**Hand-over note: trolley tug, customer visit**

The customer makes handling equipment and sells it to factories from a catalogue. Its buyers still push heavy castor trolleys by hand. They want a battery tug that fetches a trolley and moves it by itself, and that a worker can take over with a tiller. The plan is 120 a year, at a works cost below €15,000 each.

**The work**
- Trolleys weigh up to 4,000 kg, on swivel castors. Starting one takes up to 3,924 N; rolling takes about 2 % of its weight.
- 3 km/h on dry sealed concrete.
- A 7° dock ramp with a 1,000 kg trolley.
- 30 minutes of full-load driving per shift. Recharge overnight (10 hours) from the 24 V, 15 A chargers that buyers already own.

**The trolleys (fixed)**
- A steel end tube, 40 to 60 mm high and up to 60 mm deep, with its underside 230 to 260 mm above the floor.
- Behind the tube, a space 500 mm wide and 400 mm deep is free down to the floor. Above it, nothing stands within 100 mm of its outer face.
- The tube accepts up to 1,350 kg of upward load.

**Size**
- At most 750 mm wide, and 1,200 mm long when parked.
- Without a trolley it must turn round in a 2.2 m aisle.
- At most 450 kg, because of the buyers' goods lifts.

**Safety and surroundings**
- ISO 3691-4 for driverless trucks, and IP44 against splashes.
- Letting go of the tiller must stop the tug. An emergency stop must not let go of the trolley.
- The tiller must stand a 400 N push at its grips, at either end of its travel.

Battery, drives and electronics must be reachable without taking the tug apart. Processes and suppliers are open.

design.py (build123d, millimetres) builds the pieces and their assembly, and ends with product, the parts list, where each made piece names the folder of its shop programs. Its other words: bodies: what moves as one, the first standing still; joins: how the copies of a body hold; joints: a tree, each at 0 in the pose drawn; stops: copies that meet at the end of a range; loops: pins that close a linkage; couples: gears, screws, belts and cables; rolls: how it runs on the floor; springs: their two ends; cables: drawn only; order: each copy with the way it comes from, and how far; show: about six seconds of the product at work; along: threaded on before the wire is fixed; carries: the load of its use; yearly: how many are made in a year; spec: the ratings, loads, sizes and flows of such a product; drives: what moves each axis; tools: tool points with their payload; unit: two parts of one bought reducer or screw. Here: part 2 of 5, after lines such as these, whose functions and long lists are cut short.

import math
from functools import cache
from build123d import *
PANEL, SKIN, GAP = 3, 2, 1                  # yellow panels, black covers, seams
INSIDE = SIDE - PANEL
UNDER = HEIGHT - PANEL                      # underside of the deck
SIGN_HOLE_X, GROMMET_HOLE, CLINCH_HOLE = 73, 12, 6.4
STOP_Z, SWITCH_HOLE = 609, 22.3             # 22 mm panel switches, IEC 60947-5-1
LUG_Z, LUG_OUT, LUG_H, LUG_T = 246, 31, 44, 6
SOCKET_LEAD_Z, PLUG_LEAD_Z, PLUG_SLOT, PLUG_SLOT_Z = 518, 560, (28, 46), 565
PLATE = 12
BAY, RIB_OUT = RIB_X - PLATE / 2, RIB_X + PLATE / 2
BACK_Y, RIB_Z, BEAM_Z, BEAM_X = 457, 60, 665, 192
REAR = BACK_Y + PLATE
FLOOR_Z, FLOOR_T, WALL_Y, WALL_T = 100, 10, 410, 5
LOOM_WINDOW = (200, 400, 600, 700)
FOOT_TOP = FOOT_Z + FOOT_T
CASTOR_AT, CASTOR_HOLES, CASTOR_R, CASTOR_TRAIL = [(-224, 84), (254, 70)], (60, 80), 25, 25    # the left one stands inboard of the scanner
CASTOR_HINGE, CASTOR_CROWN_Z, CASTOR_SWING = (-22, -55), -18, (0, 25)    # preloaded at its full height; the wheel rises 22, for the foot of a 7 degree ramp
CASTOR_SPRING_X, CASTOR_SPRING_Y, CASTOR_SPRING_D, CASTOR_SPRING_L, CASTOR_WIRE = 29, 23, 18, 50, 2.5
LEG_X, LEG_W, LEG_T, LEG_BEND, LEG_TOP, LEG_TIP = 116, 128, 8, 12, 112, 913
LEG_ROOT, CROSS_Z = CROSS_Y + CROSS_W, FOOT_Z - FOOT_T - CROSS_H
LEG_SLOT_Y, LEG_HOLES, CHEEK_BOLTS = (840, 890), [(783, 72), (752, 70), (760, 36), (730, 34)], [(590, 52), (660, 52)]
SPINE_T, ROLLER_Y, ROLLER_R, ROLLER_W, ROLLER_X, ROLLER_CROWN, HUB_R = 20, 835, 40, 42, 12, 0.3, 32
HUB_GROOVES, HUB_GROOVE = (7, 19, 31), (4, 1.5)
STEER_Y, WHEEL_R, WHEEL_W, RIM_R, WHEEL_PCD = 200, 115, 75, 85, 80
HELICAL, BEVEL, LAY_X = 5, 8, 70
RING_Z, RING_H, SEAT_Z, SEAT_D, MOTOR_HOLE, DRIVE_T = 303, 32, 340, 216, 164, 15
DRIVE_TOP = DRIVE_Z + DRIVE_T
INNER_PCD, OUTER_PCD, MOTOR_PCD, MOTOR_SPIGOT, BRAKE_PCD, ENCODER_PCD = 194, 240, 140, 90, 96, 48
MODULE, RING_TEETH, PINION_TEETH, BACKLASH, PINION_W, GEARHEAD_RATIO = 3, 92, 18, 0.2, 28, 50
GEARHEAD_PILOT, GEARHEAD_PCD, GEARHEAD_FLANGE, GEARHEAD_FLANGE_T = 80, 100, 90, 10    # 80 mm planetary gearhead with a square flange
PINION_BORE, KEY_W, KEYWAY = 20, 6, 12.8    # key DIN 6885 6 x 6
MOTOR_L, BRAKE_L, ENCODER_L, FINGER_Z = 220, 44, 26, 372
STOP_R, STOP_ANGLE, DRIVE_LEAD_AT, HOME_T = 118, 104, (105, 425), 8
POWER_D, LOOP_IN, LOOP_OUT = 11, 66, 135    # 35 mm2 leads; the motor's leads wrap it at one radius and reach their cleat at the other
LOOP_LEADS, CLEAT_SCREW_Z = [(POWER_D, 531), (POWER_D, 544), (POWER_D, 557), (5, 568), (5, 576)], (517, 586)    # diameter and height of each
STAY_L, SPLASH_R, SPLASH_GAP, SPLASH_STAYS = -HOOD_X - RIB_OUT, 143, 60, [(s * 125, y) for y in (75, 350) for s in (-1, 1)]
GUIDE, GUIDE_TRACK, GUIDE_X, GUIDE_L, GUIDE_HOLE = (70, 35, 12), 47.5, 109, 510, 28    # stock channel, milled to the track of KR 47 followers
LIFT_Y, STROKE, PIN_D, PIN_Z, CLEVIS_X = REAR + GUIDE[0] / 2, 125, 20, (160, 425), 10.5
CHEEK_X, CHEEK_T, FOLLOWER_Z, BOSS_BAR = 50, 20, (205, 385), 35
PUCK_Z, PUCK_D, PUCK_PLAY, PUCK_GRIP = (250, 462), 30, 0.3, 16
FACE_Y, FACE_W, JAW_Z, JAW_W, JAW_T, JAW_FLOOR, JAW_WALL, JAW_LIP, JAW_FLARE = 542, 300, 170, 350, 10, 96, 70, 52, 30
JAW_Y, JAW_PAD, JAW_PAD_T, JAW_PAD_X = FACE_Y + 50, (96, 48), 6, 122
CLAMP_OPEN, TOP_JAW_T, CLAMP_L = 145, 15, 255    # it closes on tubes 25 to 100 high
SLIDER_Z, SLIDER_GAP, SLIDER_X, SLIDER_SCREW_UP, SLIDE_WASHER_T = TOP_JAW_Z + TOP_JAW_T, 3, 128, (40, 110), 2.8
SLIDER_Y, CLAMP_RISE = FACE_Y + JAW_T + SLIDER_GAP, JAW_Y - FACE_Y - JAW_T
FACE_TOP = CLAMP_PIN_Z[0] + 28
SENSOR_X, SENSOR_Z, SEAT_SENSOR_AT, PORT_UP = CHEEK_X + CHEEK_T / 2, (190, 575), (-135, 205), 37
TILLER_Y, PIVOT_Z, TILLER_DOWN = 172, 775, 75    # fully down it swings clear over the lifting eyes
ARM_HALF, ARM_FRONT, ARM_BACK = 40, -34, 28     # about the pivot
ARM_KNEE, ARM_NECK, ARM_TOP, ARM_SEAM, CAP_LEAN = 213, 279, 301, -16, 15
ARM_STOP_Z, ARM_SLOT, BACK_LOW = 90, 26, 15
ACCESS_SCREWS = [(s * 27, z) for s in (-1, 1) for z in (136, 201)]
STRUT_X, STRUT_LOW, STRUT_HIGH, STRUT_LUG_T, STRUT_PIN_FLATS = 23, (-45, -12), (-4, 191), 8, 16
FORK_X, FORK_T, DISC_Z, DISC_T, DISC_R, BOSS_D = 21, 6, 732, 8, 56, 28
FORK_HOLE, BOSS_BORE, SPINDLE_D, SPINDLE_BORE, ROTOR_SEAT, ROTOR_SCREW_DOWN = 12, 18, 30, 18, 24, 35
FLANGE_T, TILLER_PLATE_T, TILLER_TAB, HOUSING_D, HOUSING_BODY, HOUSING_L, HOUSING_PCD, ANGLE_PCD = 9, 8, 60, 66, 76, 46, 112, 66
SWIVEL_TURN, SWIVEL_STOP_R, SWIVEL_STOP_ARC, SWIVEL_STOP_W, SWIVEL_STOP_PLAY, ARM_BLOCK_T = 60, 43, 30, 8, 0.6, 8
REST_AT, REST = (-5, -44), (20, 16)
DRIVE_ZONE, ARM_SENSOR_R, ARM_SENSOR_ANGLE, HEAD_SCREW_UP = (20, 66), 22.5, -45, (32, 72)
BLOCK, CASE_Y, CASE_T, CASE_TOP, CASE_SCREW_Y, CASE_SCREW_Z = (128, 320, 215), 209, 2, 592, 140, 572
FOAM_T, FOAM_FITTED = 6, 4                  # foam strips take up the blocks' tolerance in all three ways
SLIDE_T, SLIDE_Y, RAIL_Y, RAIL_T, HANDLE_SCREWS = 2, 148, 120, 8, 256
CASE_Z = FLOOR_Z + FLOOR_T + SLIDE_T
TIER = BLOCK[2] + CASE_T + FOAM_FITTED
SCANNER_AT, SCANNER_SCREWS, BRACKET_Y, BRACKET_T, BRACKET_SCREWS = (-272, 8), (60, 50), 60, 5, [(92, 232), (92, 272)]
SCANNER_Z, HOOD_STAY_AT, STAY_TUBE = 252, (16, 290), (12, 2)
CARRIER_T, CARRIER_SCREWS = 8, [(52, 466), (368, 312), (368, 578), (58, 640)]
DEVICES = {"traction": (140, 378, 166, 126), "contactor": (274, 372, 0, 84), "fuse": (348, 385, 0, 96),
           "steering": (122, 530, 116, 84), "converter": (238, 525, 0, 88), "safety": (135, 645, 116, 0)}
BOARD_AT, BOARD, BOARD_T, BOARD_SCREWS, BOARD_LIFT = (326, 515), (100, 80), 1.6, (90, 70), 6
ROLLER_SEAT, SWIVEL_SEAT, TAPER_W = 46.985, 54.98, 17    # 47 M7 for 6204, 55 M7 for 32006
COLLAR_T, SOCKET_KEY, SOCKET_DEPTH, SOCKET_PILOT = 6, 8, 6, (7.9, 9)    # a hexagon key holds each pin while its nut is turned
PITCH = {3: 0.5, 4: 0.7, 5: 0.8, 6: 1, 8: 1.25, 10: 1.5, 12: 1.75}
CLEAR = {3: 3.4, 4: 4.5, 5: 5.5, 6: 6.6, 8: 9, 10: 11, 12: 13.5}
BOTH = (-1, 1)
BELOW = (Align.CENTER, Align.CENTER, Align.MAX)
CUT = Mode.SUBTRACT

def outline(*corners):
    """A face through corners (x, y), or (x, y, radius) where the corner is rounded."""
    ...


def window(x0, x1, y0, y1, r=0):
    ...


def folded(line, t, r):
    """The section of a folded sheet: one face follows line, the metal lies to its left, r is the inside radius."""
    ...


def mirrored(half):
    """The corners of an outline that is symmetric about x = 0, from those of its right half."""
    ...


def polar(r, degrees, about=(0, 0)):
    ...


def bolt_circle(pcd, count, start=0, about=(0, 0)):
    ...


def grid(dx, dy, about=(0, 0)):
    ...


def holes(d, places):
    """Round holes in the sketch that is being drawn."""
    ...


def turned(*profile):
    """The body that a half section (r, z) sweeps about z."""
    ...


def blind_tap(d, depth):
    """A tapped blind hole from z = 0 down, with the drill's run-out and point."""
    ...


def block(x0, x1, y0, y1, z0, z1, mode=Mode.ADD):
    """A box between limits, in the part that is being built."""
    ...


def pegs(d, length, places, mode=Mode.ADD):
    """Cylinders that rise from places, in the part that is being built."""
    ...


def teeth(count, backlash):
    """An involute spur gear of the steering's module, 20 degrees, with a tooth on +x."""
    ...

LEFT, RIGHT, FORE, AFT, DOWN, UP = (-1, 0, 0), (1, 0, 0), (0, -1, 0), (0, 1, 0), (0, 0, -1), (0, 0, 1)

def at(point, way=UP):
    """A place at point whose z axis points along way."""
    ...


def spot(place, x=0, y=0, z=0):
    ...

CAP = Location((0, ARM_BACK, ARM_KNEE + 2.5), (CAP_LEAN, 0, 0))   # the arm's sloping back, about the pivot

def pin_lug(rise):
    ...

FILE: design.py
def make_leg_channel():
    """Folded over the spine and plug-welded to it through two slots; cut back over the rollers."""
    half = LEG_W / 2
    with BuildPart() as leg:
        with BuildSketch(Plane.XZ.offset(-LEG_ROOT)):
            add(folded([(half, 0), (half, LEG_TOP), (-half, LEG_TOP), (-half, 0)], LEG_T, LEG_BEND))
        extrude(amount=LEG_ROOT - LEG_TIP)
        with BuildSketch(Plane.YZ):
            add(outline((LEG_ROOT, CROSS_Z), (690, CROSS_Z, 30), (725, 20, 30), (785, 20, 12), (803, 64, 10), (LEG_TIP, 64, 12), (LEG_TIP, LEG_TOP),
                        (LEG_ROOT, LEG_TOP)))
        extrude(amount=half, both=True, mode=Mode.INTERSECT)
        with BuildSketch(Plane.XY.offset(LEG_TOP)):
            with Locations(*[(0, y) for y in LEG_SLOT_Y]):
                SlotOverall(28, 9)
        extrude(amount=-LEG_T, mode=CUT)
        pegs(CLEAR[10], LEG_W, [at((-half, *p), RIGHT) for p in LEG_HOLES], CUT)
        pegs(CLEAR[12], LEG_W, [at((-half, *p), RIGHT) for p in CHEEK_BOLTS], CUT)
    return leg.part


def make_leg_spine():
    top = LEG_TOP - LEG_T
    with BuildPart() as spine:
        with BuildSketch():
            add(outline((LEG_ROOT, CROSS_Z), (760, CROSS_Z, 60), (ROLLER_Y - 25, 16, 30), (ROLLER_Y + 20, 16, 20), (ROLLER_Y + 34, 62, 20),
                        (LEG_TIP - 10, 80, 10), (LEG_TIP - 10, top), (LEG_ROOT, top)))
            holes(PIN_D, [(ROLLER_Y, ROLLER_R)])
        extrude(amount=SPINE_T)
    return spine.part


def make_leg_cheek():
    """A bolted wear plate on each side of a leg."""
    with BuildPart() as cheek:
        with BuildSketch():
            add(outline((LEG_ROOT + 20, CROSS_Z - 3, 20), (700, CROSS_Z - 3, 30), (725, 20, 30), (775, 20, 14), (768, 85, 14), (LEG_ROOT + 20, 85, 20)))
            holes(CLEAR[10], LEG_HOLES[1:])
            holes(CLEAR[12], CHEEK_BOLTS)
        extrude(amount=LUG_T)
    return cheek.part


# Half sections (r, z) of turned pieces: the outside from z = 0 up, then the bore from the top down.
def bearing_seats(d, top, bottom, width):
    """A bore with a bearing's seat at each end."""
    r, shoulder = d / 2, round(d / 2 - 3, 1)
    return [(r + 0.6, top), (r, top - 0.6), (r, top - width), (shoulder, top - width), (shoulder, bottom + width), (r, bottom + width), (r, bottom + 0.6),
            (r + 0.6, bottom)]


# The grooves key the tread to the hub.
HUB_RIM = [(HUB_R, 0.5), *[(HUB_R - sunk * HUB_GROOVE[1], z + far * HUB_GROOVE[0]) for z in HUB_GROOVES for sunk, far in ((0, 0), (1, 0), (1, 1), (0, 1))],
           (HUB_R, ROLLER_W - 0.5)]
ROLLER_HUB = [(HUB_R - 0.5, 0), *HUB_RIM, (HUB_R - 0.5, ROLLER_W), *bearing_seats(ROLLER_SEAT, ROLLER_W, 0, 14)]


def make_roller_hub():
    with BuildPart() as hub:
        with BuildSketch(Plane.XZ):
            add(outline(*ROLLER_HUB))
        revolve(axis=Axis.Z)
    return hub.part


def make_roller_tyre():
    """Polyurethane of 92 Shore A, moulded into the hub's grooves; the slight crown is its draft. Each tread bears 2.7 kN, 0.8 MPa on its outline."""
    edge = ROLLER_R - ROLLER_CROWN
    with BuildPart() as tyre:
        with BuildSketch(Plane.XZ):
            add(outline((edge, 0.5, 2), (ROLLER_R, ROLLER_W / 2), (edge, ROLLER_W - 0.5, 2), *HUB_RIM[::-1]))
        revolve(axis=Axis.Z)
    return tyre.part


def ring_profile(outer, bore, length, edge=0.4):
    return [(outer / 2 - edge, 0), (outer / 2, edge), (outer / 2, length - edge), (outer / 2 - edge, length),
            (bore / 2 + edge, length), (bore / 2, length - edge), (bore / 2, edge), (bore / 2 + edge, 0)]


def revolved(profile):
    with BuildPart() as piece:
        with BuildSketch(Plane.XZ):
            add(outline(*profile))
        revolve(axis=Axis.Z)
    return piece.part


SHIM_T = ROLLER_X - SPINE_T / 2    # a shim lies beside the spine, a spacer between the bearings
ROLLER_SPACER, PIN_COLLAR = ring_profile(27, 20.2, ROLLER_W - 2 * 14), ring_profile(24, 12.5, COLLAR_T)


def make_roller_spacer():
    return revolved(ROLLER_SPACER)


def make_pin_collar():
    """Bears a nut's load across the end of a 20 pin."""
    return revolved(PIN_COLLAR)


def headed_pin(head, height, d, shank, thread, length):
    """Half section of a pin whose head lies under z = 0, with a journal, a relief and a threaded end."""
    root, relief = thread / 2 - 0.75 * PITCH[thread], 2 * PITCH[thread]
    return [(0, -height), (head / 2 - 1, -height), (head / 2, 1 - height), (head / 2, 0), (d / 2, 0), (d / 2, shank - 0.5), (d / 2 - 0.5, shank), (root, shank),
            (root, shank + relief),
            (thread / 2, shank + relief), (thread / 2, length - thread / 2 + root), (root, length), (0, length)]


def socketed(profile):
    """A headed pin with a hexagon socket, broached in a drilled hole."""
    r, deep = SOCKET_PILOT[0] / 2, SOCKET_PILOT[1]
    with BuildPart() as pin:
        with BuildSketch(Plane.XZ):
            add(outline(*profile))
        revolve(axis=Axis.Z)
        with BuildSketch(Plane.XY.offset(profile[0][1])):
            RegularPolygon(SOCKET_KEY / 2, 6, major_radius=False)
        extrude(amount=SOCKET_DEPTH, mode=CUT)
        with Locations((0, 0, profile[0][1])):
            add(turned((0, 0), (r, 0), (r, deep), (0, deep + r / math.tan(math.radians(59)))), mode=CUT)
    return pin.part


AXLE_GRIP = 2 * (ROLLER_X + ROLLER_W)
ROLLER_AXLE = headed_pin(27, 4, PIN_D - 0.01, AXLE_GRIP - 1.5, 12, AXLE_GRIP + COLLAR_T + 17)    # 20 g6


def make_roller_axle():
    return socketed(ROLLER_AXLE)


# ================================================================ coupling
def make_carriage_cheek():
    """Its toe carries the jaw, 25 clear of foot plate and legs; its rib backs the face up to the clamp's lugs."""
    front, low, toe, rib = REAR + 4, FOOT_TOP + 25, FACE_Y + JAW_FLOOR - 16, FACE_Y - 22
    with BuildPart() as cheek:
        with BuildSketch():
            add(outline((front, SENSOR_Z[0] - 12, 5), (LIFT_Y + 16, SENSOR_Z[0] - 12, 10), (LIFT_Y + 16, low, 8), (toe - 20, low, 30), (toe, JAW_Z - 10, 8),
                        (toe, JAW_Z), (FACE_Y, JAW_Z, 15), (FACE_Y, FACE_TOP - 8), (rib, FACE_TOP - 8, 10), (rib, PUCK_Z[1] + 50, 30),
                        (front + 12, PUCK_Z[1] + 20, 10), (front, SENSOR_Z[1] - STROKE + 8, 5)))
            holes(PIN_D, [(LIFT_Y, z) for z in (*FOLLOWER_Z, PIN_Z[1])])
            holes(8, [(LIFT_Y, z) for z in PUCK_Z])
        extrude(amount=CHEEK_T)
    return cheek.part


CARRIAGE_BOSS_L = CHEEK_X - CLEVIS_X


def make_carriage_boss():
    """Welded inside a cheek, it bears the upper pin close beside the rod's eye."""
    with BuildPart() as boss:
        with BuildSketch():
            Circle(BOSS_BAR / 2)
            Circle(PIN_D / 2, mode=CUT)
        extrude(amount=CARRIAGE_BOSS_L)
    return boss.part


PUCK_L = GUIDE_X - GUIDE[2] - CHEEK_X - CHEEK_T - PUCK_PLAY
SIDE_PUCK = [(PUCK_D / 2 - 0.5, 0), (PUCK_D / 2, 0.5), (PUCK_D / 2, PUCK_L - 1.5), (PUCK_D / 2 - 1.5, PUCK_L), (8.5, PUCK_L), (8.5, PUCK_GRIP),
             (5.05, PUCK_GRIP), (5.05, 0)]


def make_side_puck():
    """Slides on a guide's web, and takes the side load and roll that the followers can't. A shoulder screw keeps it without squeezing it."""
    return revolved(SIDE_PUCK)


SLIDER_SCREWS = [(s * SLIDER_X, up) for s in BOTH for up in SLIDER_SCREW_UP]


def make_carriage_face():
    """Ties the cheeks together, covers the mast, and guides the top jaw in two slots."""
    low, high = SLIDER_Z + SLIDER_SCREW_UP[0] - STROKE, SLIDER_Z + SLIDER_SCREW_UP[1]
    with BuildPart() as face:
        with BuildSketch():
            add(outline(*mirrored([(FACE_W / 2, JAW_Z + JAW_WALL), (FACE_W / 2, high + 30, 20), (GUIDE_X + 3, high + 70, 20), (GUIDE_X + 3, FACE_TOP, 20)])))
            with Locations(*grid(2 * SLIDER_X, 0, (0, (low + high) / 2))):
                SlotCenterToCenter(high - low + 4, 10.4, rotation=90, mode=CUT)
        extrude(amount=JAW_T)
    return face.part


def make_jaw():
    """The channel that takes the trolley's lowest frame tube; its flared lip leads the tube in."""
    with BuildPart() as jaw:
        with BuildSketch(Plane.YZ):
            add(folded([(0, JAW_WALL), (0, 0), (JAW_FLOOR, 0), polar(JAW_LIP, 90 - JAW_FLARE, (JAW_FLOOR, 0))], JAW_T, 15))
        extrude(amount=JAW_W / 2, both=True)
        pegs(12, JAW_T, [at((SEAT_SENSOR_AT[0], 0, SEAT_SENSOR_AT[1] - JAW_Z), AFT)], CUT)    # M12 x 1 for the sensor that sees the tube
    return jaw.part


def make_jaw_pad():
    with BuildPart() as pad:
        with BuildSketch():
            RectangleRounded(*JAW_PAD, 5)
        extrude(amount=JAW_PAD_T)
    return pad.part


def make_top_jaw():
    with BuildPart() as jaw:
        with BuildSketch():
            add(window(-JAW_W / 2, JAW_W / 2, SLIDER_Y, JAW_Y + JAW_PAD[1] / 2 + 4, 8))
        extrude(amount=TOP_JAW_T)
    return jaw.part


def make_jaw_slider():
    """Stands on the top jaw as its web; four shoulder screws run it in the face's slots."""
    top = SLIDER_SCREW_UP[1] + 20
    with BuildPart() as slider:
        with BuildSketch():
            add(outline(*mirrored([(FACE_W / 2, 0), (FACE_W / 2, top, 10), (SLIDER_X - 20, top, 10), (SLIDER_X - 50, 55, 20)])))
            holes(8, SLIDER_SCREWS)
        extrude(amount=JAW_T)
    return slider.part


def make_clamp_lug():
    return pin_lug(CLAMP_RISE)


GRIPS = 2 * (CLEVIS_X + PLATE), 2 * (CHEEK_X + CHEEK_T)
LOWER_PIN, UPPER_PIN = [headed_pin(24, 4, PIN_D - 0.04, grip - 1.5, 12, grip + COLLAR_T + 17) for grip in GRIPS]    # 20 f7


def make_lower_pin():
    """Under the lift's cylinder, and at both ends of the clamp's."""
    return socketed(LOWER_PIN)


def make_upper_pin():
    return socketed(UPPER_PIN)


# ================================================================ steered drive
WEB = 6    # the wheel's web lies so far to each side of its middle
RIM_IN, RIM_SEAT = WHEEL_W / 2, RIM_R + 0.045    # the seat is ground 0.09 over the tyre's bore
WHEEL_HUB = [(RIM_R - 1, -RIM_IN), (RIM_SEAT, 1 - RIM_IN), (RIM_SEAT, RIM_IN - 1), (RIM_R - 1, RIM_IN),
             (RIM_R - 8, RIM_IN), (RIM_R - 10, WEB + 2), (RIM_R - 12, WEB), (25.6, WEB), (25, WEB - 0.6), (25, -WEB), (RIM_R - 12, -WEB),
             (RIM_R - 10, -WEB - 2), (RIM_R - 8, -RIM_IN)]


def make_wheel_hub():
    with BuildPart() as hub:
        add(revolved(WHEEL_HUB))
        pegs(CLEAR[12], 2 * WEB, [(*p, -WEB) for p in bolt_circle(WHEEL_PCD, 5)], CUT)
    return hub.part


PINION_L, PINION_R = 36, MODULE * (PINION_TEETH + 2) / 2
PINION_BLANK = [(PINION_R, 0), (PINION_R, PINION_W), (17, PINION_W), (17, PINION_L - 0.5), (16.5, PINION_L), (PINION_BORE / 2 + 0.6, PINION_L),
                (PINION_BORE / 2, PINION_L - 0.6), (PINION_BORE / 2, 0)]


def make_steering_pinion():
    with BuildPart() as pinion:
        extrude(teeth(PINION_TEETH, BACKLASH / 2), PINION_L)
        add(revolved(PINION_BLANK), mode=Mode.INTERSECT)
        block(0, KEYWAY, -KEY_W / 2, KEY_W / 2, 0, PINION_L, CUT)
    return pinion.part


PINION_COLLAR = ring_profile(28, 8.5, COLLAR_T)


def make_pinion_collar():
    return revolved(PINION_COLLAR)


STOP_POST = ring_profile(22, CLEAR[10], 36, 0.8)


def make_stop_post():
    return revolved(STOP_POST)


FINGER_PAD, FINGER_W, FINGER_T, FINGER_FOOT, FINGER_SCREW_X = 73, 28, 15, (60, 12), 22


def make_stop_finger():
    """Turns with the motor, and meets a post 2 degrees past each end of the steering's range."""
    half, foot, tip = FINGER_FOOT[0] / 2, -FINGER_FOOT[1], FINGER_PAD - STOP_R - 14
    with BuildPart() as finger:
        with BuildSketch():
            add(outline(*mirrored([(half, 0), (half, foot), (FINGER_W / 2, foot, 1), (FINGER_W / 2, tip, 5)])))
        extrude(amount=FINGER_T)
        pegs(CLEAR[8], -foot, [at((s * FINGER_SCREW_X, 0, FINGER_T / 2), FORE) for s in BOTH], CUT)
    return finger.part


HOME_Z = FINGER_Z + FINGER_T / 2


def make_home_bracket():
    """Holds the sensor that sees the finger's tip when the wheel points straight ahead."""
    with BuildPart() as bracket:
        with BuildSketch():
            add(outline(*mirrored([(14, DRIVE_TOP), (14, HOME_Z + 14, 8)])))
            holes(12, [(0, HOME_Z)])    # M12 x 1
        extrude(amount=HOME_T)
    return bracket.part


def splash_plate(front, back, stays):
    """Closes the drive bay round the gearbox's flange, below the steering gears."""
    with BuildSketch() as plate:
        add(window(1 - BAY, BAY - 1, front, back, 2))
        holes(2 * SPLASH_R, [(0, STEER_Y)])
        holes(CLEAR[6], stays)
    return plate.sketch


def make_front_splash_plate():
    with BuildPart() as plate:
        extrude(splash_plate(PANEL + 1, STEER_Y - SPLASH_GAP / 2, SPLASH_STAYS[:2]), PANEL)
    return plate.part


def make_rear_splash_plate():
    with BuildPart() as plate:
        extrude(splash_plate(STEER_Y + SPLASH_GAP / 2, BACK_Y - 1, SPLASH_STAYS[2:]), PANEL)
        pegs(GROMMET_HOLE, PANEL, [DRIVE_LEAD_AT], CUT)
    return plate.part


# ================================================================ tiller
def make_tiller_arm():
    """A channel about the hinge: slotted for the fork and the gas spring, and cut back where the cap fits."""
    bend = ARM_FRONT + 2 * PANEL
    with BuildPart() as arm:
        with BuildSketch(Plane.XY.offset(-ARM_BACK)):
            add(folded([(-ARM_HALF, ARM_BACK), (-ARM_HALF, ARM_FRONT), (ARM_HALF, ARM_FRONT), (ARM_HALF, ARM_BACK)], PANEL, PANEL))
        extrude(amount=ARM_TOP + ARM_BACK)
        with BuildSketch(Plane.YZ):
            add(outline((ARM_FRONT, 7), (bend, 7), (bend, -ARM_BACK, ARM_BACK), (ARM_BACK, -ARM_BACK, 14), (ARM_BACK, ARM_KNEE), (ARM_SEAM, ARM_KNEE),
                        (ARM_SEAM, ARM_TOP), (bend, ARM_TOP), (bend, ARM_NECK), (ARM_FRONT, ARM_NECK)))
        extrude(amount=ARM_HALF, both=True, mode=Mode.INTERSECT)
        with BuildSketch(Plane.XZ.offset(-ARM_FRONT)):
            add(window(-FORK_X - FORK_T - 1, 1 - FORK_X, 0, ARM_SLOT))
            add(outline((6, 0), (34, 0), (34, 114), (13, 114, 3), (13, 49), (6, 49, 2)))
            add(window(-18, 18, 124, 192, 6))
            with Locations(*ACCESS_SCREWS):
                Circle(CLINCH_HOLE / 2)
        extrude(amount=-PANEL, mode=CUT)
        pegs(BOSS_D + 0.2, 2 * ARM_HALF, [at((-ARM_HALF, 0, 0), RIGHT)], CUT)
        pegs(12.2, PANEL, [at((-ARM_HALF, *STRUT_HIGH), RIGHT)], CUT)
        pegs(6.2, PANEL, [at((ARM_HALF, *STRUT_HIGH), LEFT)], CUT)
    return arm.part


def make_tiller_back():
    with BuildPart() as back:
        with BuildSketch():
            add(window(PANEL - ARM_HALF, ARM_HALF - PANEL, BACK_LOW, ARM_KNEE))
            holes(SWITCH_HOLE, [(0, ARM_STOP_Z)])
        extrude(amount=PANEL)
    return back.part


def make_tiller_cap():
    length = (ARM_TOP - ARM_KNEE - 1) / math.cos(math.radians(CAP_LEAN))
    low, high = spot(CAP, 0, -2 * PANEL)[1:], spot(CAP, 0, -2 * PANEL, length)[1:]
    with BuildPart() as cap:
        with BuildSketch(Plane(CAP * Pos(0, 0, -5))):
            add(folded([(ARM_HALF, -60), (ARM_HALF, 0), (-ARM_HALF, 0), (-ARM_HALF, -60)], PANEL, PANEL))
        extrude(amount=length + 20)
        with BuildSketch(Plane.YZ):
            add(outline(spot(CAP, 0, 1)[1:], low, (ARM_SEAM, low[1]), (ARM_SEAM, high[1]), high, spot(CAP, 0, 1, length)[1:]))
        extrude(amount=ARM_HALF, both=True, mode=Mode.INTERSECT)
        pegs(CLEAR[6], PANEL, [CAP * at((0, 0, z), FORE) for z in HEAD_SCREW_UP], CUT)
    return cap.part


def make_access_plate():
    with BuildPart() as plate:
        with BuildSketch():
            add(outline((-34, 68, 3), (-25, 64), (-25, 57, 2), (-10, 57), (-10, 64, 1), (-7, 64, 1), (-7, 57), (13, 57, 2), (13, 102, 2),
                        (34, 102, 2), (34, 208, 3), (-34, 208, 3)))
            holes(CLEAR[5], ACCESS_SCREWS)
        extrude(amount=SKIN)
    return plate.part


BOSS_L = ARM_HALF - FORK_X - FORK_T - 0.5
TILLER_BOSS = ring_profile(BOSS_D, BOSS_BORE, BOSS_L)


def make_tiller_boss():
    return revolved(TILLER_BOSS)


def make_tiller_block():
    """Welded inside the arm's front, where that lands on the rest."""
    with BuildPart() as stop:
        with BuildSketch():
            add(window(2 * PANEL - ARM_HALF, 5, ARM_SLOT, ARM_SLOT + 25, 1))
        extrude(amount=ARM_BLOCK_T)
    return stop.part


DISC_TOP = DISC_Z + DISC_T - PIVOT_Z
REST_H = (ARM_FRONT - REST_AT[1] * math.cos(math.radians(TILLER_DOWN))) / math.sin(math.radians(TILLER_DOWN)) - DISC_TOP
ARM_SENSOR_AT = polar(ARM_SENSOR_R, ARM_SENSOR_ANGLE)


def make_tiller_rest():
    """The stop for the lowest position: it stands on the disc between the forks, so that both pins share its load."""
    half, rise = REST[1] / 2, REST[1] / 2 / math.tan(math.radians(TILLER_DOWN))
    with BuildPart() as rest:
        with BuildSketch(Plane.YZ):
            add(outline((-half, 0), (half, 0), (half, REST_H - rise), (-half, REST_H + rise)))
        extrude(amount=REST[0] / 2, both=True)
    return rest.part


def make_tiller_cam():
    """One inside each wall of the arm. It covers its sensor only in the drive zone: above it, below it, or with a lead broken, the brake is on."""
    first, last = [ARM_SENSOR_ANGLE - angle for angle in DRIVE_ZONE]
    with BuildPart() as cam:
        with BuildSketch():
            Circle(ARM_BACK - 0.5)
            Circle(BOSS_D / 2 + 0.2, mode=CUT)
            add(outline((0, 0), polar(2 * ARM_BACK, first), polar(2 * ARM_BACK, last)), mode=Mode.INTERSECT)
        extrude(amount=PANEL)
    return cam.part


def make_tiller_fork():
    """One cheek of the hinge. The arm's back rests on its step when upright; its slanted front clears the lowered arm."""
    down = math.radians(TILLER_DOWN)
    front = lambda z: (z * math.cos(down) - ARM_SLOT + 2) / math.sin(down)
    with BuildPart() as fork:
        with BuildSketch():
            add(outline((front(DISC_TOP), DISC_TOP), (ARM_BACK + 4, DISC_TOP), (ARM_BACK + 4, BACK_LOW, 2), (17, BACK_LOW), (10, 21, 8), (-14, 21, 12),
                        (front(-15), -15, 8)))
            holes(FORK_HOLE, [(0, 0)])
            holes(8, [ARM_SENSOR_AT])    # M8 x 1
        extrude(amount=FORK_T)
    return fork.part


def make_strut_lug():
    low = DISC_TOP - STRUT_LOW[1]
    with BuildPart() as lug:
        with BuildSketch():
            add(outline((-7, low), (10, low), (8, 8, 7.5), (-8, 8, 7.5)))
            holes(6, [(0, 0)])
        extrude(amount=STRUT_LUG_T)
    return lug.part


# 16 in the arm's bush, then a fitted shank of 12 g6 in the fork
PIVOT_JOURNAL, PIVOT_SHANK = [headed_pin(24, 3, d, BOSS_L + reach, 10, BOSS_L + FORK_T + 15) for d, reach in ((15.96, 1), (FORK_HOLE - 0.01, FORK_T))]
PIVOT_PIN = [*PIVOT_JOURNAL[:7], (PIVOT_SHANK[5][0], BOSS_L + 1), *PIVOT_SHANK[5:]]
# 12 through the left wall, 8 through the gas spring's eye, and a shoulder that the M6 nut draws against the right wall
STRUT_EYE, STRUT_SHOULDER, STRUT_END = ARM_HALF + STRUT_X - 4.6, 2 * ARM_HALF - PANEL, 2 * ARM_HALF + 9
STRUT_PIN = [(0, -6), (STRUT_PIN_FLATS / 2 - 0.3, -6), (9.3, -5), (9.3, 0), (6, 0), (6, STRUT_EYE - 0.5), (5.5, STRUT_EYE), (3.98, STRUT_EYE), (3.98, STRUT_SHOULDER),
             (2.25, STRUT_SHOULDER), (2.25, STRUT_SHOULDER + 2),
             (3, STRUT_SHOULDER + 2), (3, STRUT_END - 0.75), (2.25, STRUT_END), (0, STRUT_END)]


def make_pivot_pin():
    return socketed(PIVOT_PIN)


def make_strut_pin():
    """Turned from hexagon bar."""
    with BuildPart() as pin:
        with BuildSketch(Plane.XY.offset(STRUT_PIN[0][1])):
            RegularPolygon(STRUT_PIN_FLATS / 2, 6, major_radius=False)
        extrude(amount=STRUT_END - STRUT_PIN[0][1])
        add(revolved(STRUT_PIN), mode=Mode.INTERSECT)
    return pin.part


# about the deck's underside: two 32006 back to back on 30 h6, M30 x 1.5 for the lock nut, a seat for the angle sensor's rotor
DISC_LOW, SPINDLE_END, SPINDLE_SHOULDER = DISC_Z - UNDER, -HOUSING_L - ROTOR_SCREW_DOWN - 5, 37
TILLER_SPINDLE = [(ROTOR_SEAT / 2 - 0.5, SPINDLE_END), (ROTOR_SEAT / 2, SPINDLE_END + 0.5), (ROTOR_SEAT / 2, -HOUSING_L - 11),
                  (SPINDLE_D / 2 - 1, -HOUSING_L - 11), (SPINDLE_D / 2, -HOUSING_L - 10), (SPINDLE_D / 2, 0), (SPINDLE_SHOULDER / 2, 0),
                  (SPINDLE_SHOULDER / 2, DISC_LOW), (DISC_R, DISC_LOW), (DISC_R, DISC_LOW + DISC_T - 1), (DISC_R - 1, DISC_LOW + DISC_T),
                  (SPINDLE_BORE / 2 + 1, DISC_LOW + DISC_T), (SPINDLE_BORE / 2, DISC_LOW + DISC_T - 1), (SPINDLE_BORE / 2, SPINDLE_END)]
DOG_D = 2.5    # the dog of the rotor's set screw clocks it to straight ahead


def make_tiller_spindle():
    with BuildPart() as spindle:
        with BuildSketch(Plane.XZ):
            add(outline(*TILLER_SPINDLE))
        revolve(axis=Axis.Z)
        pegs(DOG_D, ROTOR_SEAT, [at((0, 0, -HOUSING_L - ROTOR_SCREW_DOWN), FORE)], CUT)
    return spindle.part


def make_swivel_stop():
    """Welded under the spindle's disc, it runs in the tiller plate's slot."""
    with BuildPart() as stop:
        with BuildSketch():
            SlotArc(Edge.make_circle(SWIVEL_STOP_R, start_angle=90 - SWIVEL_STOP_ARC / 2, end_angle=90 + SWIVEL_STOP_ARC / 2), SWIVEL_STOP_W)
        extrude(amount=PLATE)
    return stop.part


SWIVEL_SPACER = ring_profile(SPINDLE_SHOULDER, SPINDLE_D + 0.2, HOUSING_L - 2 * TAPER_W)


def make_swivel_spacer():
    """Faced to suit its pair of bearings, it sets their preload."""
    return revolved(SWIVEL_SPACER)


FLANGE_LOW = -TILLER_PLATE_T - FLANGE_T
SWIVEL_HOUSING = [(HOUSING_BODY / 2 - 0.5, -HOUSING_L), (HOUSING_BODY / 2, 0.5 - HOUSING_L), (HOUSING_BODY / 2, FLANGE_LOW), (62, FLANGE_LOW), (62, -TILLER_PLATE_T),
                  (HOUSING_D / 2 - 0.03, -TILLER_PLATE_T),
                  (HOUSING_D / 2 - 0.03, -0.6), (HOUSING_D / 2 - 0.6, 0), *bearing_seats(SWIVEL_SEAT, 0, -HOUSING_L, TAPER_W)]


def make_swivel_housing():
    with BuildPart() as housing:
        add(revolved(SWIVEL_HOUSING))
        pegs(CLEAR[6], FLANGE_T, [(*p, FLANGE_LOW) for p in bolt_circle(HOUSING_PCD, 4, 45)], CUT)
        with Locations(*[at((*p, -HOUSING_L), DOWN) for p in bolt_circle(ANGLE_PCD, 2)]):
            add(blind_tap(4, 9), mode=CUT)
    return housing.part


# ================================================================ battery and electrics
SHELF_W = BLOCK[0] + CASE_T
CASE_W, CASE_HALF = SHELF_W + FOAM_FITTED + 20, (BLOCK[1] + FOAM_FITTED) / 2 + CASE_T
STRAP_SCREW_X, STRAP_Z = CASE_W - 7, (TIER / 2, 3 * TIER / 2)


def make_battery_case():
    height = CASE_TOP - CASE_Z
    with BuildPart() as case:
        extrude(folded([(CASE_W, CASE_HALF), (0, CASE_HALF), (0, -CASE_HALF), (CASE_W, -CASE_HALF)], CASE_T, CASE_T), height)
        with BuildSketch(Plane.XZ):
            with Locations((CASE_W / 2, height - 22)):
                SlotOverall(90, 22)    # for lifting
        extrude(amount=CASE_HALF, both=True, mode=CUT)
        pegs(CLEAR[8], CASE_T, [at((0, s * CASE_SCREW_Y, CASE_SCREW_Z - CASE_Z), RIGHT) for s in BOTH], CUT)
        pegs(CLEAR[5], 2 * CASE_HALF, [at((STRAP_SCREW_X, -CASE_HALF, z), AFT) for z in STRAP_Z], CUT)
    return case.part


def make_battery_shelf():
    """Floor, middle shelf and lid of the case."""
    with BuildPart() as shelf:
        with BuildSketch():
            add(outline((CASE_T, CASE_T - CASE_HALF, 2.5), (SHELF_W, CASE_T - CASE_HALF), (SHELF_W, CASE_HALF - CASE_T), (CASE_T, CASE_HALF - CASE_T, 2.5)))
        extrude(amount=CASE_T)
    return shelf.part


def make_battery_strap():
    """Fits between the case's sides and presses a block home through a foam strip."""
    web, half = SHELF_W + FOAM_FITTED, CASE_HALF - CASE_T
    with BuildPart() as strap:
        extrude(folded([(CASE_W, half), (web, half), (web, -half), (CASE_W, -half)], CASE_T, CASE_T), 15, both=True)
        pegs(CLEAR[5], 2 * half, [at((STRAP_SCREW_X, -half, 0), AFT)], CUT)
        pegs(CLEAR[5], CASE_T, [at((web, s * HANDLE_SCREWS / 2, 0), RIGHT) for s in BOTH], CUT)    # the lower strap carries the handle
    return strap.part


def make_battery_rail():
    """Stands out over the case's back wall, and keeps the case from tipping while it is drawn out."""
    low, tip = CASE_TOP + 1.5, INSIDE - 7
    with BuildPart() as rail:
        with BuildSketch():
            add(outline((RIB_OUT, low), (tip - 12, low), (tip, low + 4), (tip, low + 16, 4), (RIB_OUT, low + 40)))
        extrude(amount=RAIL_T)
    return rail.part


def make_scanner_bracket():
    middle = SCANNER_AT[0] + RIB_OUT
    with BuildPart() as bracket:
        with BuildSketch(Plane.XY.offset(SCANNER_Z - 38)):
            add(folded([(middle - 42, BRACKET_Y), (0, BRACKET_Y), (0, BRACKET_Y + 48)], BRACKET_T, BRACKET_T))
        extrude(amount=76)
        pegs(CLEAR[5], BRACKET_T, [at((x, BRACKET_Y, z), AFT) for x, z in grid(*SCANNER_SCREWS, (middle, SCANNER_Z))], CUT)
        pegs(CLEAR[8], BRACKET_T, [at((0, y, z), LEFT) for y, z in BRACKET_SCREWS], CUT)
    return bracket.part


def make_stay():
    """A spacer tube: one between the hood's cheek and the main plate, two over each splash plate."""
    d, wall = STAY_TUBE
    with BuildPart() as stay:
        with BuildSketch():
            Circle(d / 2)
            Circle(d / 2 - wall, mode=CUT)
        extrude(amount=STAY_L)
    return stay.part


def device_screws(name):
    y, z, along, up = DEVICES[name]
    return grid(along, up, (y, z))


def make_electronics_plate():
    with BuildPart() as plate:
        with BuildSketch():
            add(outline((40, 300, 5), (378, 300, 5), (378, 590, 5), (200, 590, 10), (200, 695, 5), (68, 695, 5), (68, 655, 5), (40, 655, 5)))
            holes(CLEAR[6], CARRIER_SCREWS)
            holes(5, [p for name in DEVICES for p in device_screws(name)])
            holes(3, grid(*BOARD_SCREWS, BOARD_AT))
        extrude(amount=CARRIER_T)
    return plate.part


def make_output_board():
    """Switches beacon and horn for the safety controller."""
    with BuildPart() as board:
        with BuildSketch():
            Rectangle(*BOARD)
            holes(3.2, grid(*BOARD_SCREWS))
        extrude(amount=BOARD_T)
    return board.part


# ================================================================ standard parts
@cache
def cap_screw(d, length):
    """ISO 4762."""
    head, key = {3: (5.5, 2.5), 4: (7, 3), 5: (8.5, 4), 6: (10, 5), 8: (13, 6), 10: (16, 8), 12: (18, 10)}[d]
    lead = min(0.6, 0.12 * d)
    with BuildPart() as screw:
        add(turned((0, -length), (d / 2 - lead, -length), (d / 2, lead - length), (d / 2, 0), (head / 2, 0), (head / 2, 0.9 * d), (head / 2 - 0.09 * d, d),
                   (0, d)))
        with BuildSketch(Plane.XY.offset(d)):
            RegularPolygon(key / 2, 6, major_radius=False)
        extrude(amount=-0.55 * d, mode=CUT)
    return screw.part


@cache
def button_screw(d, length):
    """ISO 7380."""
    head, high, key = {5: (9.5, 2.75, 3), 6: (10.5, 3.3, 4), 8: (14, 4.4, 5)}[d]
    with BuildPart() as screw:
        add(turned((0, -length), (d / 2 - 0.6, -length), (d / 2, 0.6 - length), (d / 2, 0), (head / 2, 0), (head / 2, 0.15 * high), (0.45 * head, 0.4 * high),
                   (0.2 * head + 0.3, high), (0, high)))
        with BuildSketch(Plane.XY.offset(high)):
            RegularPolygon(key / 2, 6, major_radius=False)
        extrude(amount=-0.6 * high, mode=CUT)
    return screw.part


@cache
def nut(d, flats, high, collar=0):
    """A hexagon nut; a nylon-insert nut has a collar."""
    corner = flats / math.sqrt(3)
    lead = 0.8 * (corner - flats / 2)
    crown = [(0.47 * flats, high), (0.4 * flats, high + collar), (d / 2, high + collar)] if collar else [(d / 2, high)]
    with BuildPart() as piece:
        with BuildSketch():
            RegularPolygon(corner, 6)
        extrude(amount=high + collar)
        add(turned((d / 2, 0), (flats / 2, 0), (corner + 0.01, lead), (corner + 0.01, high - lead), (flats / 2, high), *crown), mode=Mode.INTERSECT)
    return piece.part


@cache
def ring(bore, outer, length):
    with BuildPart() as piece:
        with BuildSketch():
            Circle(outer / 2)
            Circle(bore / 2, mode=CUT)
        extrude(amount=length)
    return piece.part


def inner_ring(bore, outer, width):
    return ring(bore, bore + 0.32 * (outer - bore), width)


def outer_ring(bore, outer, width):
    return ring(bore + 0.32 * (outer - bore) + 0.6, outer, width)


def make_clinch_nut():
    return revolved([(2.5, -0.9), (CLINCH_HOLE / 2, -0.9), (CLINCH_HOLE / 2, 0), (4.35, 0), (4.35, 2), (2.5, 2)])


def make_grommet():
    """Pushed in from the face of a 3 mm sheet."""
    r = GROMMET_HOLE / 2
    return revolved([(3, 2), (r + 2, 2, 1), (r + 2, 0), (r, 0), (r, -PANEL), (r + 0.8, -PANEL), (r - 1, -PANEL - 3), (3, -PANEL - 3)])


def bung(hole, *ways):
    """Pushed into a hole, and drawn as large as it is before that. ways: (diameter, x, y) of each hose or lead that it passes."""
    r = hole / 2
    with BuildPart() as plug:
        add(turned((0, 2), (r + 2, 2, 1), (r + 2, 0), (r + 0.4, 0), (r + 0.4, -8), (r - 1, -10), (0, -10)))
        for d, x, y in ways:
            pegs(d, 12, [(x, y, -10)], CUT)
    return plug.part


def make_window_trim():
    """Lines the cut edge of a loom window."""
    y0, y1, z0, z1 = LOOM_WINDOW
    with BuildPart() as trim:
        for low, high, lip in ((0, 2, 4), (-PLATE, 0, 0.3)):
            with BuildSketch(Plane.XY.offset(low)):
                RectangleRounded(y1 - y0 + 2 * lip, z1 - z0 + 2 * lip, 20 + lip)
                RectangleRounded(y1 - y0 - 4, z1 - z0 - 4, 18, mode=CUT)
            extrude(amount=high - low)
    return trim.part


def make_lead_cleat():
    """A split block that grips the traction motor's leads at the fixed end of their loop."""
    low, high = CLEAT_SCREW_Z
    with BuildPart() as cleat:
        with BuildSketch():
            add(window(-13, 13, low - 7, high + 7, 3))
            holes(CLEAR[6], [(0, z) for z in CLEAT_SCREW_Z])
        extrude(amount=2 * (BAY - LOOP_OUT))
        for d, z in LOOP_LEADS:
            pegs(d, 26, [at((-13, z, BAY - LOOP_OUT), RIGHT)], CUT)
    return cleat.part


def make_plug_grommet():
    """Lines the slot in which the battery plug's leads rise when it is pulled."""
    with BuildPart() as grommet:
        for low, high, lip in ((0, 2, 2), (-PANEL, 0, 0), (-PANEL - 1.5, -PANEL, 0.6)):
            with BuildSketch(Plane.XY.offset(low)):
                RectangleRounded(PLUG_SLOT[0] + 2 * lip, PLUG_SLOT[1] + 2 * lip, 6 + lip)
                RectangleRounded(PLUG_SLOT[0] - 4, PLUG_SLOT[1] - 4, 4, mode=CUT)
            extrude(amount=high - low)
    return grommet.part


def make_parallel_key():
    with BuildPart() as key:
        with BuildSketch(Plane.YZ.offset(6.5)):
            SlotOverall(28, KEY_W, rotation=90)
        extrude(amount=KEY_W)
    return key.part

def shoulder_screw(d, length, thread, reach):
    """ISO 7379; its shoulder stands on z = 0."""
    head, high, key = {8: (13, 5.5, 4), 10: (16, 7, 5)}[d]
    with BuildPart() as screw:
        add(turned((0, -reach), (thread / 2, -reach), (thread / 2, 0), (d / 2 - 0.02, 0), (d / 2 - 0.02, length), (head / 2, length), (head / 2, length + high),
                   (0, length + high)))
        with BuildSketch(Plane.XY.offset(length + high)):
            RegularPolygon(key / 2, 6, major_radius=False)
        extrude(amount=-0.75 * key, mode=CUT)
    return screw.part


def make_rotor_screw():
    """ISO 4028, M4 x 6; its dog stands down from z = 0."""
    with BuildPart() as screw:
        add(turned((0, -2), (DOG_D / 2 - 0.03, -2), (DOG_D / 2 - 0.03, 0), (2, 0.6), (2, 4), (0, 4)))
        with BuildSketch(Plane.XY.offset(4)):
            RegularPolygon(1, 6, major_radius=False)
        extrude(amount=-2, mode=CUT)
    return screw.part


# ================================================================ bought: traction and steering
INPUT_Z, LAY_BEARING_Z, FLANGE_Z = 278, (195, 232), RING_Z - 15
MOTOR_SCREWS = bolt_circle(MOTOR_PCD, 4, 45)
TERMINAL_BOX, BRAKE_PLUG, ENCODER_PLUG = (-22, 22, 56.5, 76, MOTOR_L, MOTOR_L + 58), (-14, 42), (10, 14)


def egg(small, large):
    """The outline round the input and the lay shaft."""
    a = math.degrees(math.acos((small - large) / LAY_X))
    return Face(Wire([Edge.make_three_point_arc(polar(small, a), (-small, 0), polar(small, -a)), Edge.make_line(polar(small, -a), polar(large, -a, (LAY_X, 0))),
                      Edge.make_three_point_arc(polar(large, -a, (LAY_X, 0)), (LAY_X + large, 0), polar(large, a, (LAY_X, 0))),
                      Edge.make_line(polar(large, a, (LAY_X, 0)), polar(small, a))]))


def make_gearbox():
    axle = at((0, 0, WHEEL_R), RIGHT)
    with BuildPart() as box:
        pegs(262, RING_Z - FLANGE_Z, [(0, 0, FLANGE_Z)])
        pegs(2 * SPLASH_R - 8, 11, [(0, 0, FLANGE_Z)])
        extrude(Pos(0, 0, 238) * egg(50, 66), FLANGE_Z - 238, dir=UP)
        with BuildSketch(Plane.XY.offset(WHEEL_R)):
            add(window(43, 106, -44, 44, 14))
        extrude(amount=125)
        add(axle * turned((0, 22), (40, 22), (44, 42), (74, 42, 6), (74, 102, 8), (40, 104), (36, 114), (0, 114)))
        pegs(11, 6, [axle * Pos(*p, 101) for p in bolt_circle(116, 8, 22.5)])
        extrude(Pos(0, 0, 248) * egg(21, 61), INPUT_Z - 248, dir=UP, mode=CUT)
        pegs(42, RING_Z - INPUT_Z, [(0, 0, INPUT_Z)], CUT)
        pegs(MOTOR_SPIGOT, 4, [(0, 0, RING_Z - 4)], CUT)    # the register that centres the motor, H7
        pegs(40, 80, [(LAY_X, 0, 170)], CUT)
        add(axle * turned((0, 22), (31, 22), (31, 50), (67, 50), (67, 93), (26, 93), (26, 109), (0, 109)), mode=CUT)
        pegs(10, 17, [(*p, RING_Z - 17) for p in bolt_circle(OUTER_PCD, 8, 22.5)], CUT)
        pegs(8, 17, [(*p, RING_Z - 17) for p in MOTOR_SCREWS], CUT)
    return box.part


def make_output_shaft():
    with BuildPart() as shaft:
        add(turned((0, -4), (24.4, -4), (24.98, -3.4), (24.98, WEB), (52, WEB), (52, 20), (17.47, 20), (17.47, 49), (21, 49), (21, 84), (44, 84), (44, 78),
                   (63, 80), (63, 91), (12.47, 91), (12.47, 108), (0, 108)))
        pegs(12, 20 - WEB, [(*p, WEB) for p in bolt_circle(WHEEL_PCD, 5)], CUT)
    return shaft.part


def make_output_seal():
    """A radial lip seal 35 x 62 x 8."""
    return revolved([(31, 0), (31, 8), (28.5, 8), (28.5, 2), (20.5, 2), (19.5, 4), (20, 7), (18.5, 7), (17.1, 5.5), (17.1, 5), (19, 0)])


def make_lay_shaft():
    return revolved([(0, 160), (7, 160), (9.4, 178), (8.47, 180), (8.47, 250), (58, 250), (58, 274), (0, 274)])


def flatted(d, flat):
    """A round with one flat."""
    x = math.sqrt(d * d / 4 - flat * flat)
    return Face(Wire([Edge.make_three_point_arc((-x, flat), (0, -d / 2), (x, flat)), Edge.make_line((x, flat), (-x, flat))]))


def make_input_pinion():
    with BuildPart() as pinion:
        add(turned((0, 250), (11.5, 250), (11.5, INPUT_Z - 0.1), (9.97, INPUT_Z - 0.1), (9.97, INPUT_Z + 12.1), (13, INPUT_Z + 12.1), (13, RING_Z - 2),
                   (0, RING_Z - 2)))
        extrude(Pos(0, 0, RING_Z) * flatted(14, 6), 24, dir=DOWN, mode=CUT)
    return pinion.part


def make_drive_tyre():
    return revolved([(RIM_R, -RIM_IN), (RIM_R + 6, -RIM_IN), (RIM_R + 6, 1 - RIM_IN), (WHEEL_R, 3 - RIM_IN, 5), (WHEEL_R, RIM_IN - 3, 5),
                     (RIM_R + 6, RIM_IN - 1), (RIM_R + 6, RIM_IN), (RIM_R, RIM_IN)])


def make_traction_motor():
    pad_z = FINGER_Z - RING_Z + FINGER_T / 2
    with BuildPart() as motor:
        with BuildSketch():
            Circle(62)
            with Locations(*[Rot(0, 0, q + a) * Pos(67, 0) for q in range(0, 360, 90) for a in range(-24, 25, 12)]):
                Rectangle(14, 4)
        extrude(amount=MOTOR_L)
        pegs(156, 12, [(0, 0, 0)])
        with BuildSketch(Plane.XY.offset(MOTOR_L - 14)):
            Circle(77)
            holes(26, bolt_circle(MOTOR_PCD + 10, 4, 45))
        extrude(amount=14)
        block(-FINGER_FOOT[0] / 2, FINGER_FOOT[0] / 2, -FINGER_PAD, -50, pad_z - 10, pad_z + 10)
        block(-FINGER_FOOT[0] / 2, FINGER_FOOT[0] / 2, -FINGER_PAD - 5, -FINGER_PAD, pad_z - 10, pad_z + 10, CUT)
        block(*TERMINAL_BOX)    # its glands grip the leads
        add(turned((30, 0), (30, -3), (MOTOR_SPIGOT / 2 - 0.5, -3), (MOTOR_SPIGOT / 2 - 0.01, -2.5), (MOTOR_SPIGOT / 2 - 0.01, 0)))
        add(turned((0, 0), (13, 0), (13, 4), (23.5, 4), (23.5, 18), (54, 18), (54, MOTOR_L - 18), (23.5, MOTOR_L - 18), (23.5, MOTOR_L - 4), (13, MOTOR_L - 4),
                   (13, MOTOR_L), (0, MOTOR_L)), mode=CUT)
        pegs(CLEAR[8], 12, MOTOR_SCREWS, CUT)
        pegs(5, 12, [(*p, MOTOR_L - 12) for p in bolt_circle(BRAKE_PCD, 3, 30)], CUT)
        pegs(8, 16, [at((s * FINGER_SCREW_X, -FINGER_PAD, pad_z), AFT) for s in BOTH], CUT)
    return motor.part


def make_traction_stator():
    return revolved([(38, 24), (50, 24, 4), (50, 45), (54, 45), (54, 175), (50, 175), (50, 196, 4), (38, 196), (36, 175), (36, 45)])


def make_traction_rotor():
    with BuildPart() as rotor:
        add(turned((0, 0), (9.97, 0), (9.97, 18.1), (13, 18.1), (13, 42), (35.5, 42), (35.5, 178), (13, 178), (13, MOTOR_L - 18.1), (9.97, MOTOR_L - 18.1),
                   (9.97, MOTOR_L), (0, MOTOR_L)))
        extrude(Pos(0, 0, -22) * flatted(14, 6), 22 + MOTOR_L + BRAKE_L + ENCODER_L - 6, dir=UP)
    return rotor.part


def make_brake():
    with BuildPart() as brake:
        add(turned((12, 0), (55, 0), (55, 14), (53, 14), (53, 17), (55, 17), (55, BRAKE_L, 2), (12, BRAKE_L), (12, 14), (41, 14), (41, 5), (12, 5)))
        pegs(CLEAR[5], BRAKE_L, bolt_circle(BRAKE_PCD, 3, 30), CUT)
        pegs(3, 9, [(*p, BRAKE_L - 9) for p in bolt_circle(ENCODER_PCD, 2)], CUT)
        pegs(10, 8, [(*BRAKE_PLUG, BRAKE_L)])
    return brake.part


def splined_hub(profile, length):
    with BuildPart() as hub:
        add(turned(*profile))
        extrude(flatted(14, 6), length, dir=UP, mode=CUT)
    return hub.part


def make_brake_disc():
    return splined_hub([(0, 1), (11.9, 1), (11.9, 5.1), (40, 5.1), (40, 13.9), (11.9, 13.9), (11.9, 22), (0, 22)], 22)


def make_encoder():
    with BuildPart() as encoder:
        add(turned((10, 0), (29, 0), (29, ENCODER_L, 2), (0, ENCODER_L), (0, ENCODER_L - 3), (10, ENCODER_L - 3), (10, 12), (19, 12), (19, 8), (10, 8)))
        pegs(CLEAR[3], ENCODER_L, bolt_circle(ENCODER_PCD, 2), CUT)
        pegs(10, 8, [(*ENCODER_PLUG, ENCODER_L)])
    return encoder.part


def make_encoder_disc():
    return splined_hub([(0, 1), (9.95, 1), (9.95, 8.1), (18, 8.1), (18, 11.9), (9.95, 11.9), (9.95, 20), (0, 20)], 20)


RACE_R, RACE_Z = 107, 19


def make_slewing_gear():
    with BuildPart() as gear:
        extrude(teeth(RING_TEETH, BACKLASH / 2), 25)
        pegs(262, RING_H, [(0, 0, 0)])
        add(turned((0, 0), (RACE_R + 0.05, 0), (RACE_R + 0.05, RACE_Z - 4), (RACE_R + 4.05, RACE_Z), (RACE_R + 0.05, RACE_Z + 4), (RACE_R + 0.05, RING_H),
                   (0, RING_H)), mode=CUT)
        pegs(CLEAR[10], RING_H, bolt_circle(OUTER_PCD, 8, 22.5), CUT)
        pegs(17, 11, [(*p, RING_H - 11) for p in bolt_circle(OUTER_PCD, 8, 22.5)], CUT)
    return gear.part


def make_slewing_race():
    top = SEAT_Z - RING_Z
    with BuildPart() as race:
        add(turned((80, top - RING_H), (RACE_R, top - RING_H), (RACE_R, RACE_Z - 4), (RACE_R + 4, RACE_Z), (RACE_R, RACE_Z + 4), (RACE_R, RING_H + 1),
                   (SEAT_D / 2 - 0.05, RING_H + 1),
                   (SEAT_D / 2 - 0.05, top - 0.3), (SEAT_D / 2 - 0.35, top), (80, top)))
        pegs(10, 20, [(*p, top - 20) for p in bolt_circle(INNER_PCD, 8, 22.5)], CUT)
    return race.part


PINION_Z = RING_Z - 1
STEER_MOTOR_L, STEER_PLUGS = 235, [(-42, 0, z) for z in (190, 221)]


def make_steering_gearhead():
    with BuildPart() as head:
        with BuildSketch():
            RectangleRounded(GEARHEAD_FLANGE, GEARHEAD_FLANGE, 8)
            holes(CLEAR[6], bolt_circle(GEARHEAD_PCD, 4, 45))
        extrude(amount=GEARHEAD_FLANGE_T)
        pegs(78, 108, [(0, 0, 0)])
        pegs(GEARHEAD_PILOT - 0.04, 3, [(0, 0, -3)])
        add(turned((0, -3), (15.03, -3), (15.03, 30), (33, 30), (33, 86), (7.1, 86), (7.1, 108), (0, 108)), mode=CUT)
    return head.part


def make_steering_shaft():
    low = PINION_Z - DRIVE_TOP
    with BuildPart() as shaft:
        add(turned((0, low + 1), (9.5, low + 1), (10, low + 1.5), (10, low + PINION_L), (15, low + PINION_L), (15, 30.1), (31, 30.1), (31, 84), (12, 84),
                   (12, 60), (0, 60)))
        with Locations((0, 0, low + PINION_L / 2)):
            add(make_parallel_key(), mode=CUT)
        pegs(8, 22, [(0, 0, low)], CUT)
    return shaft.part


def make_steering_motor():
    with BuildPart() as motor:
        with BuildSketch(Plane.XY.offset(108)):
            RectangleRounded(64, 64, 9)
        extrude(amount=100)
        pegs(58, STEER_MOTOR_L - 208, [(0, 0, 208)])
        pegs(16, 14, [at(p, RIGHT) for p in STEER_PLUGS])
        add(turned((0, 108), (7.03, 108), (7.03, 120), (18.5, 120), (18.5, 196), (7.03, 196), (7.03, 222), (0, 222)), mode=CUT)
    return motor.part


def make_steering_rotor():
    return revolved([(0, 61), (11, 61), (11, 84), (7, 84), (7, 120.1), (18, 120.1), (18, 195.9), (7, 195.9), (7, 220), (0, 220)])


def proximity(d, length):
    """An inductive sensor with a threaded barrel; its face is at z = 0."""
    with BuildPart() as sensor:
        pegs(d, length, [(0, 0, 0)])
        pegs(d - 3, 5, [(0, 0, length)])
    return sensor.part


def make_castor_plate():
    with BuildPart() as plate:
        with BuildSketch():
            RectangleRounded(85, 100, 8)
            holes(CLEAR[8], grid(*CASTOR_HOLES))
        extrude(amount=-4)
        add(turned((0, -4), (30, -4), (30, -11), (8, -11), (8, -18), (12, -18), (12, -21), (0, -21)))
    return plate.part


CASTOR_AXLE = CASTOR_TRAIL, CASTOR_R - FLOOR_Z
CASTOR_SPRINGS = [(s * CASTOR_SPRING_X, CASTOR_SPRING_Y, CASTOR_CROWN_Z - CASTOR_SPRING_L) for s in BOTH]


def make_castor_fork():
    """The swivelling crown, with the ears in which the arm swings."""
    y, z = CASTOR_HINGE
    with BuildPart() as fork:
        with BuildSketch(Plane.XY.offset(CASTOR_CROWN_Z)):
            add(window(-CASTOR_SPRING_X - 10, CASTOR_SPRING_X + 10, y - 10, CASTOR_TRAIL + 7, 6))
            holes(16.1, [(0, 0)])
        extrude(amount=6.95)
        for x in (-23.3, 19.3):
            with BuildSketch(Plane.YZ.offset(x)):
                add(outline((y - 6, CASTOR_CROWN_Z), (y + 14, CASTOR_CROWN_Z), (y + 10, z - 10, 9), (y - 10, z - 10, 9)))
            extrude(amount=4)
        pegs(10, 52, [at((-26, y, z), RIGHT)])
    return fork.part


def make_castor_arm():
    """Swings up against two springs, so that the castor steadies the tug but leaves the weight on the drive wheel."""
    with BuildPart() as arm:
        for x in (-19, 15):
            with BuildSketch(Plane.YZ.offset(x)):
                SlotArc(Edge.make_line(CASTOR_HINGE, CASTOR_AXLE), 22)
                holes(10.06, [CASTOR_HINGE])
            extrude(amount=4)
        pegs(10, 44, [at((-22, *CASTOR_AXLE), RIGHT)])
        with Locations(*CASTOR_SPRINGS):
            Box(CASTOR_SPRING_D + 3, CASTOR_SPRING_D, 4, align=BELOW)
    return arm.part


def make_castor_wheel():
    return revolved([(5.03, -14.8), (11, -14.8), (11, -8), (17, -8), (17, -14), (CASTOR_R, -14, 5), (CASTOR_R, 14, 5), (17, 14), (17, 8), (11, 8), (11, 14.8),
                     (5.03, 14.8)])


# ================================================================ bought: hydraulics
PISTON_Z, PISTON_L, PORT_OUT = 45, 25, 31
LIFT_PORT, CLAMP_PORT = at((0, -PORT_OUT, PORT_UP), FORE), at((-PORT_OUT, 0, PORT_UP), LEFT)    # M14 x 1.5, ISO 6149
ADAPTOR_L = 42
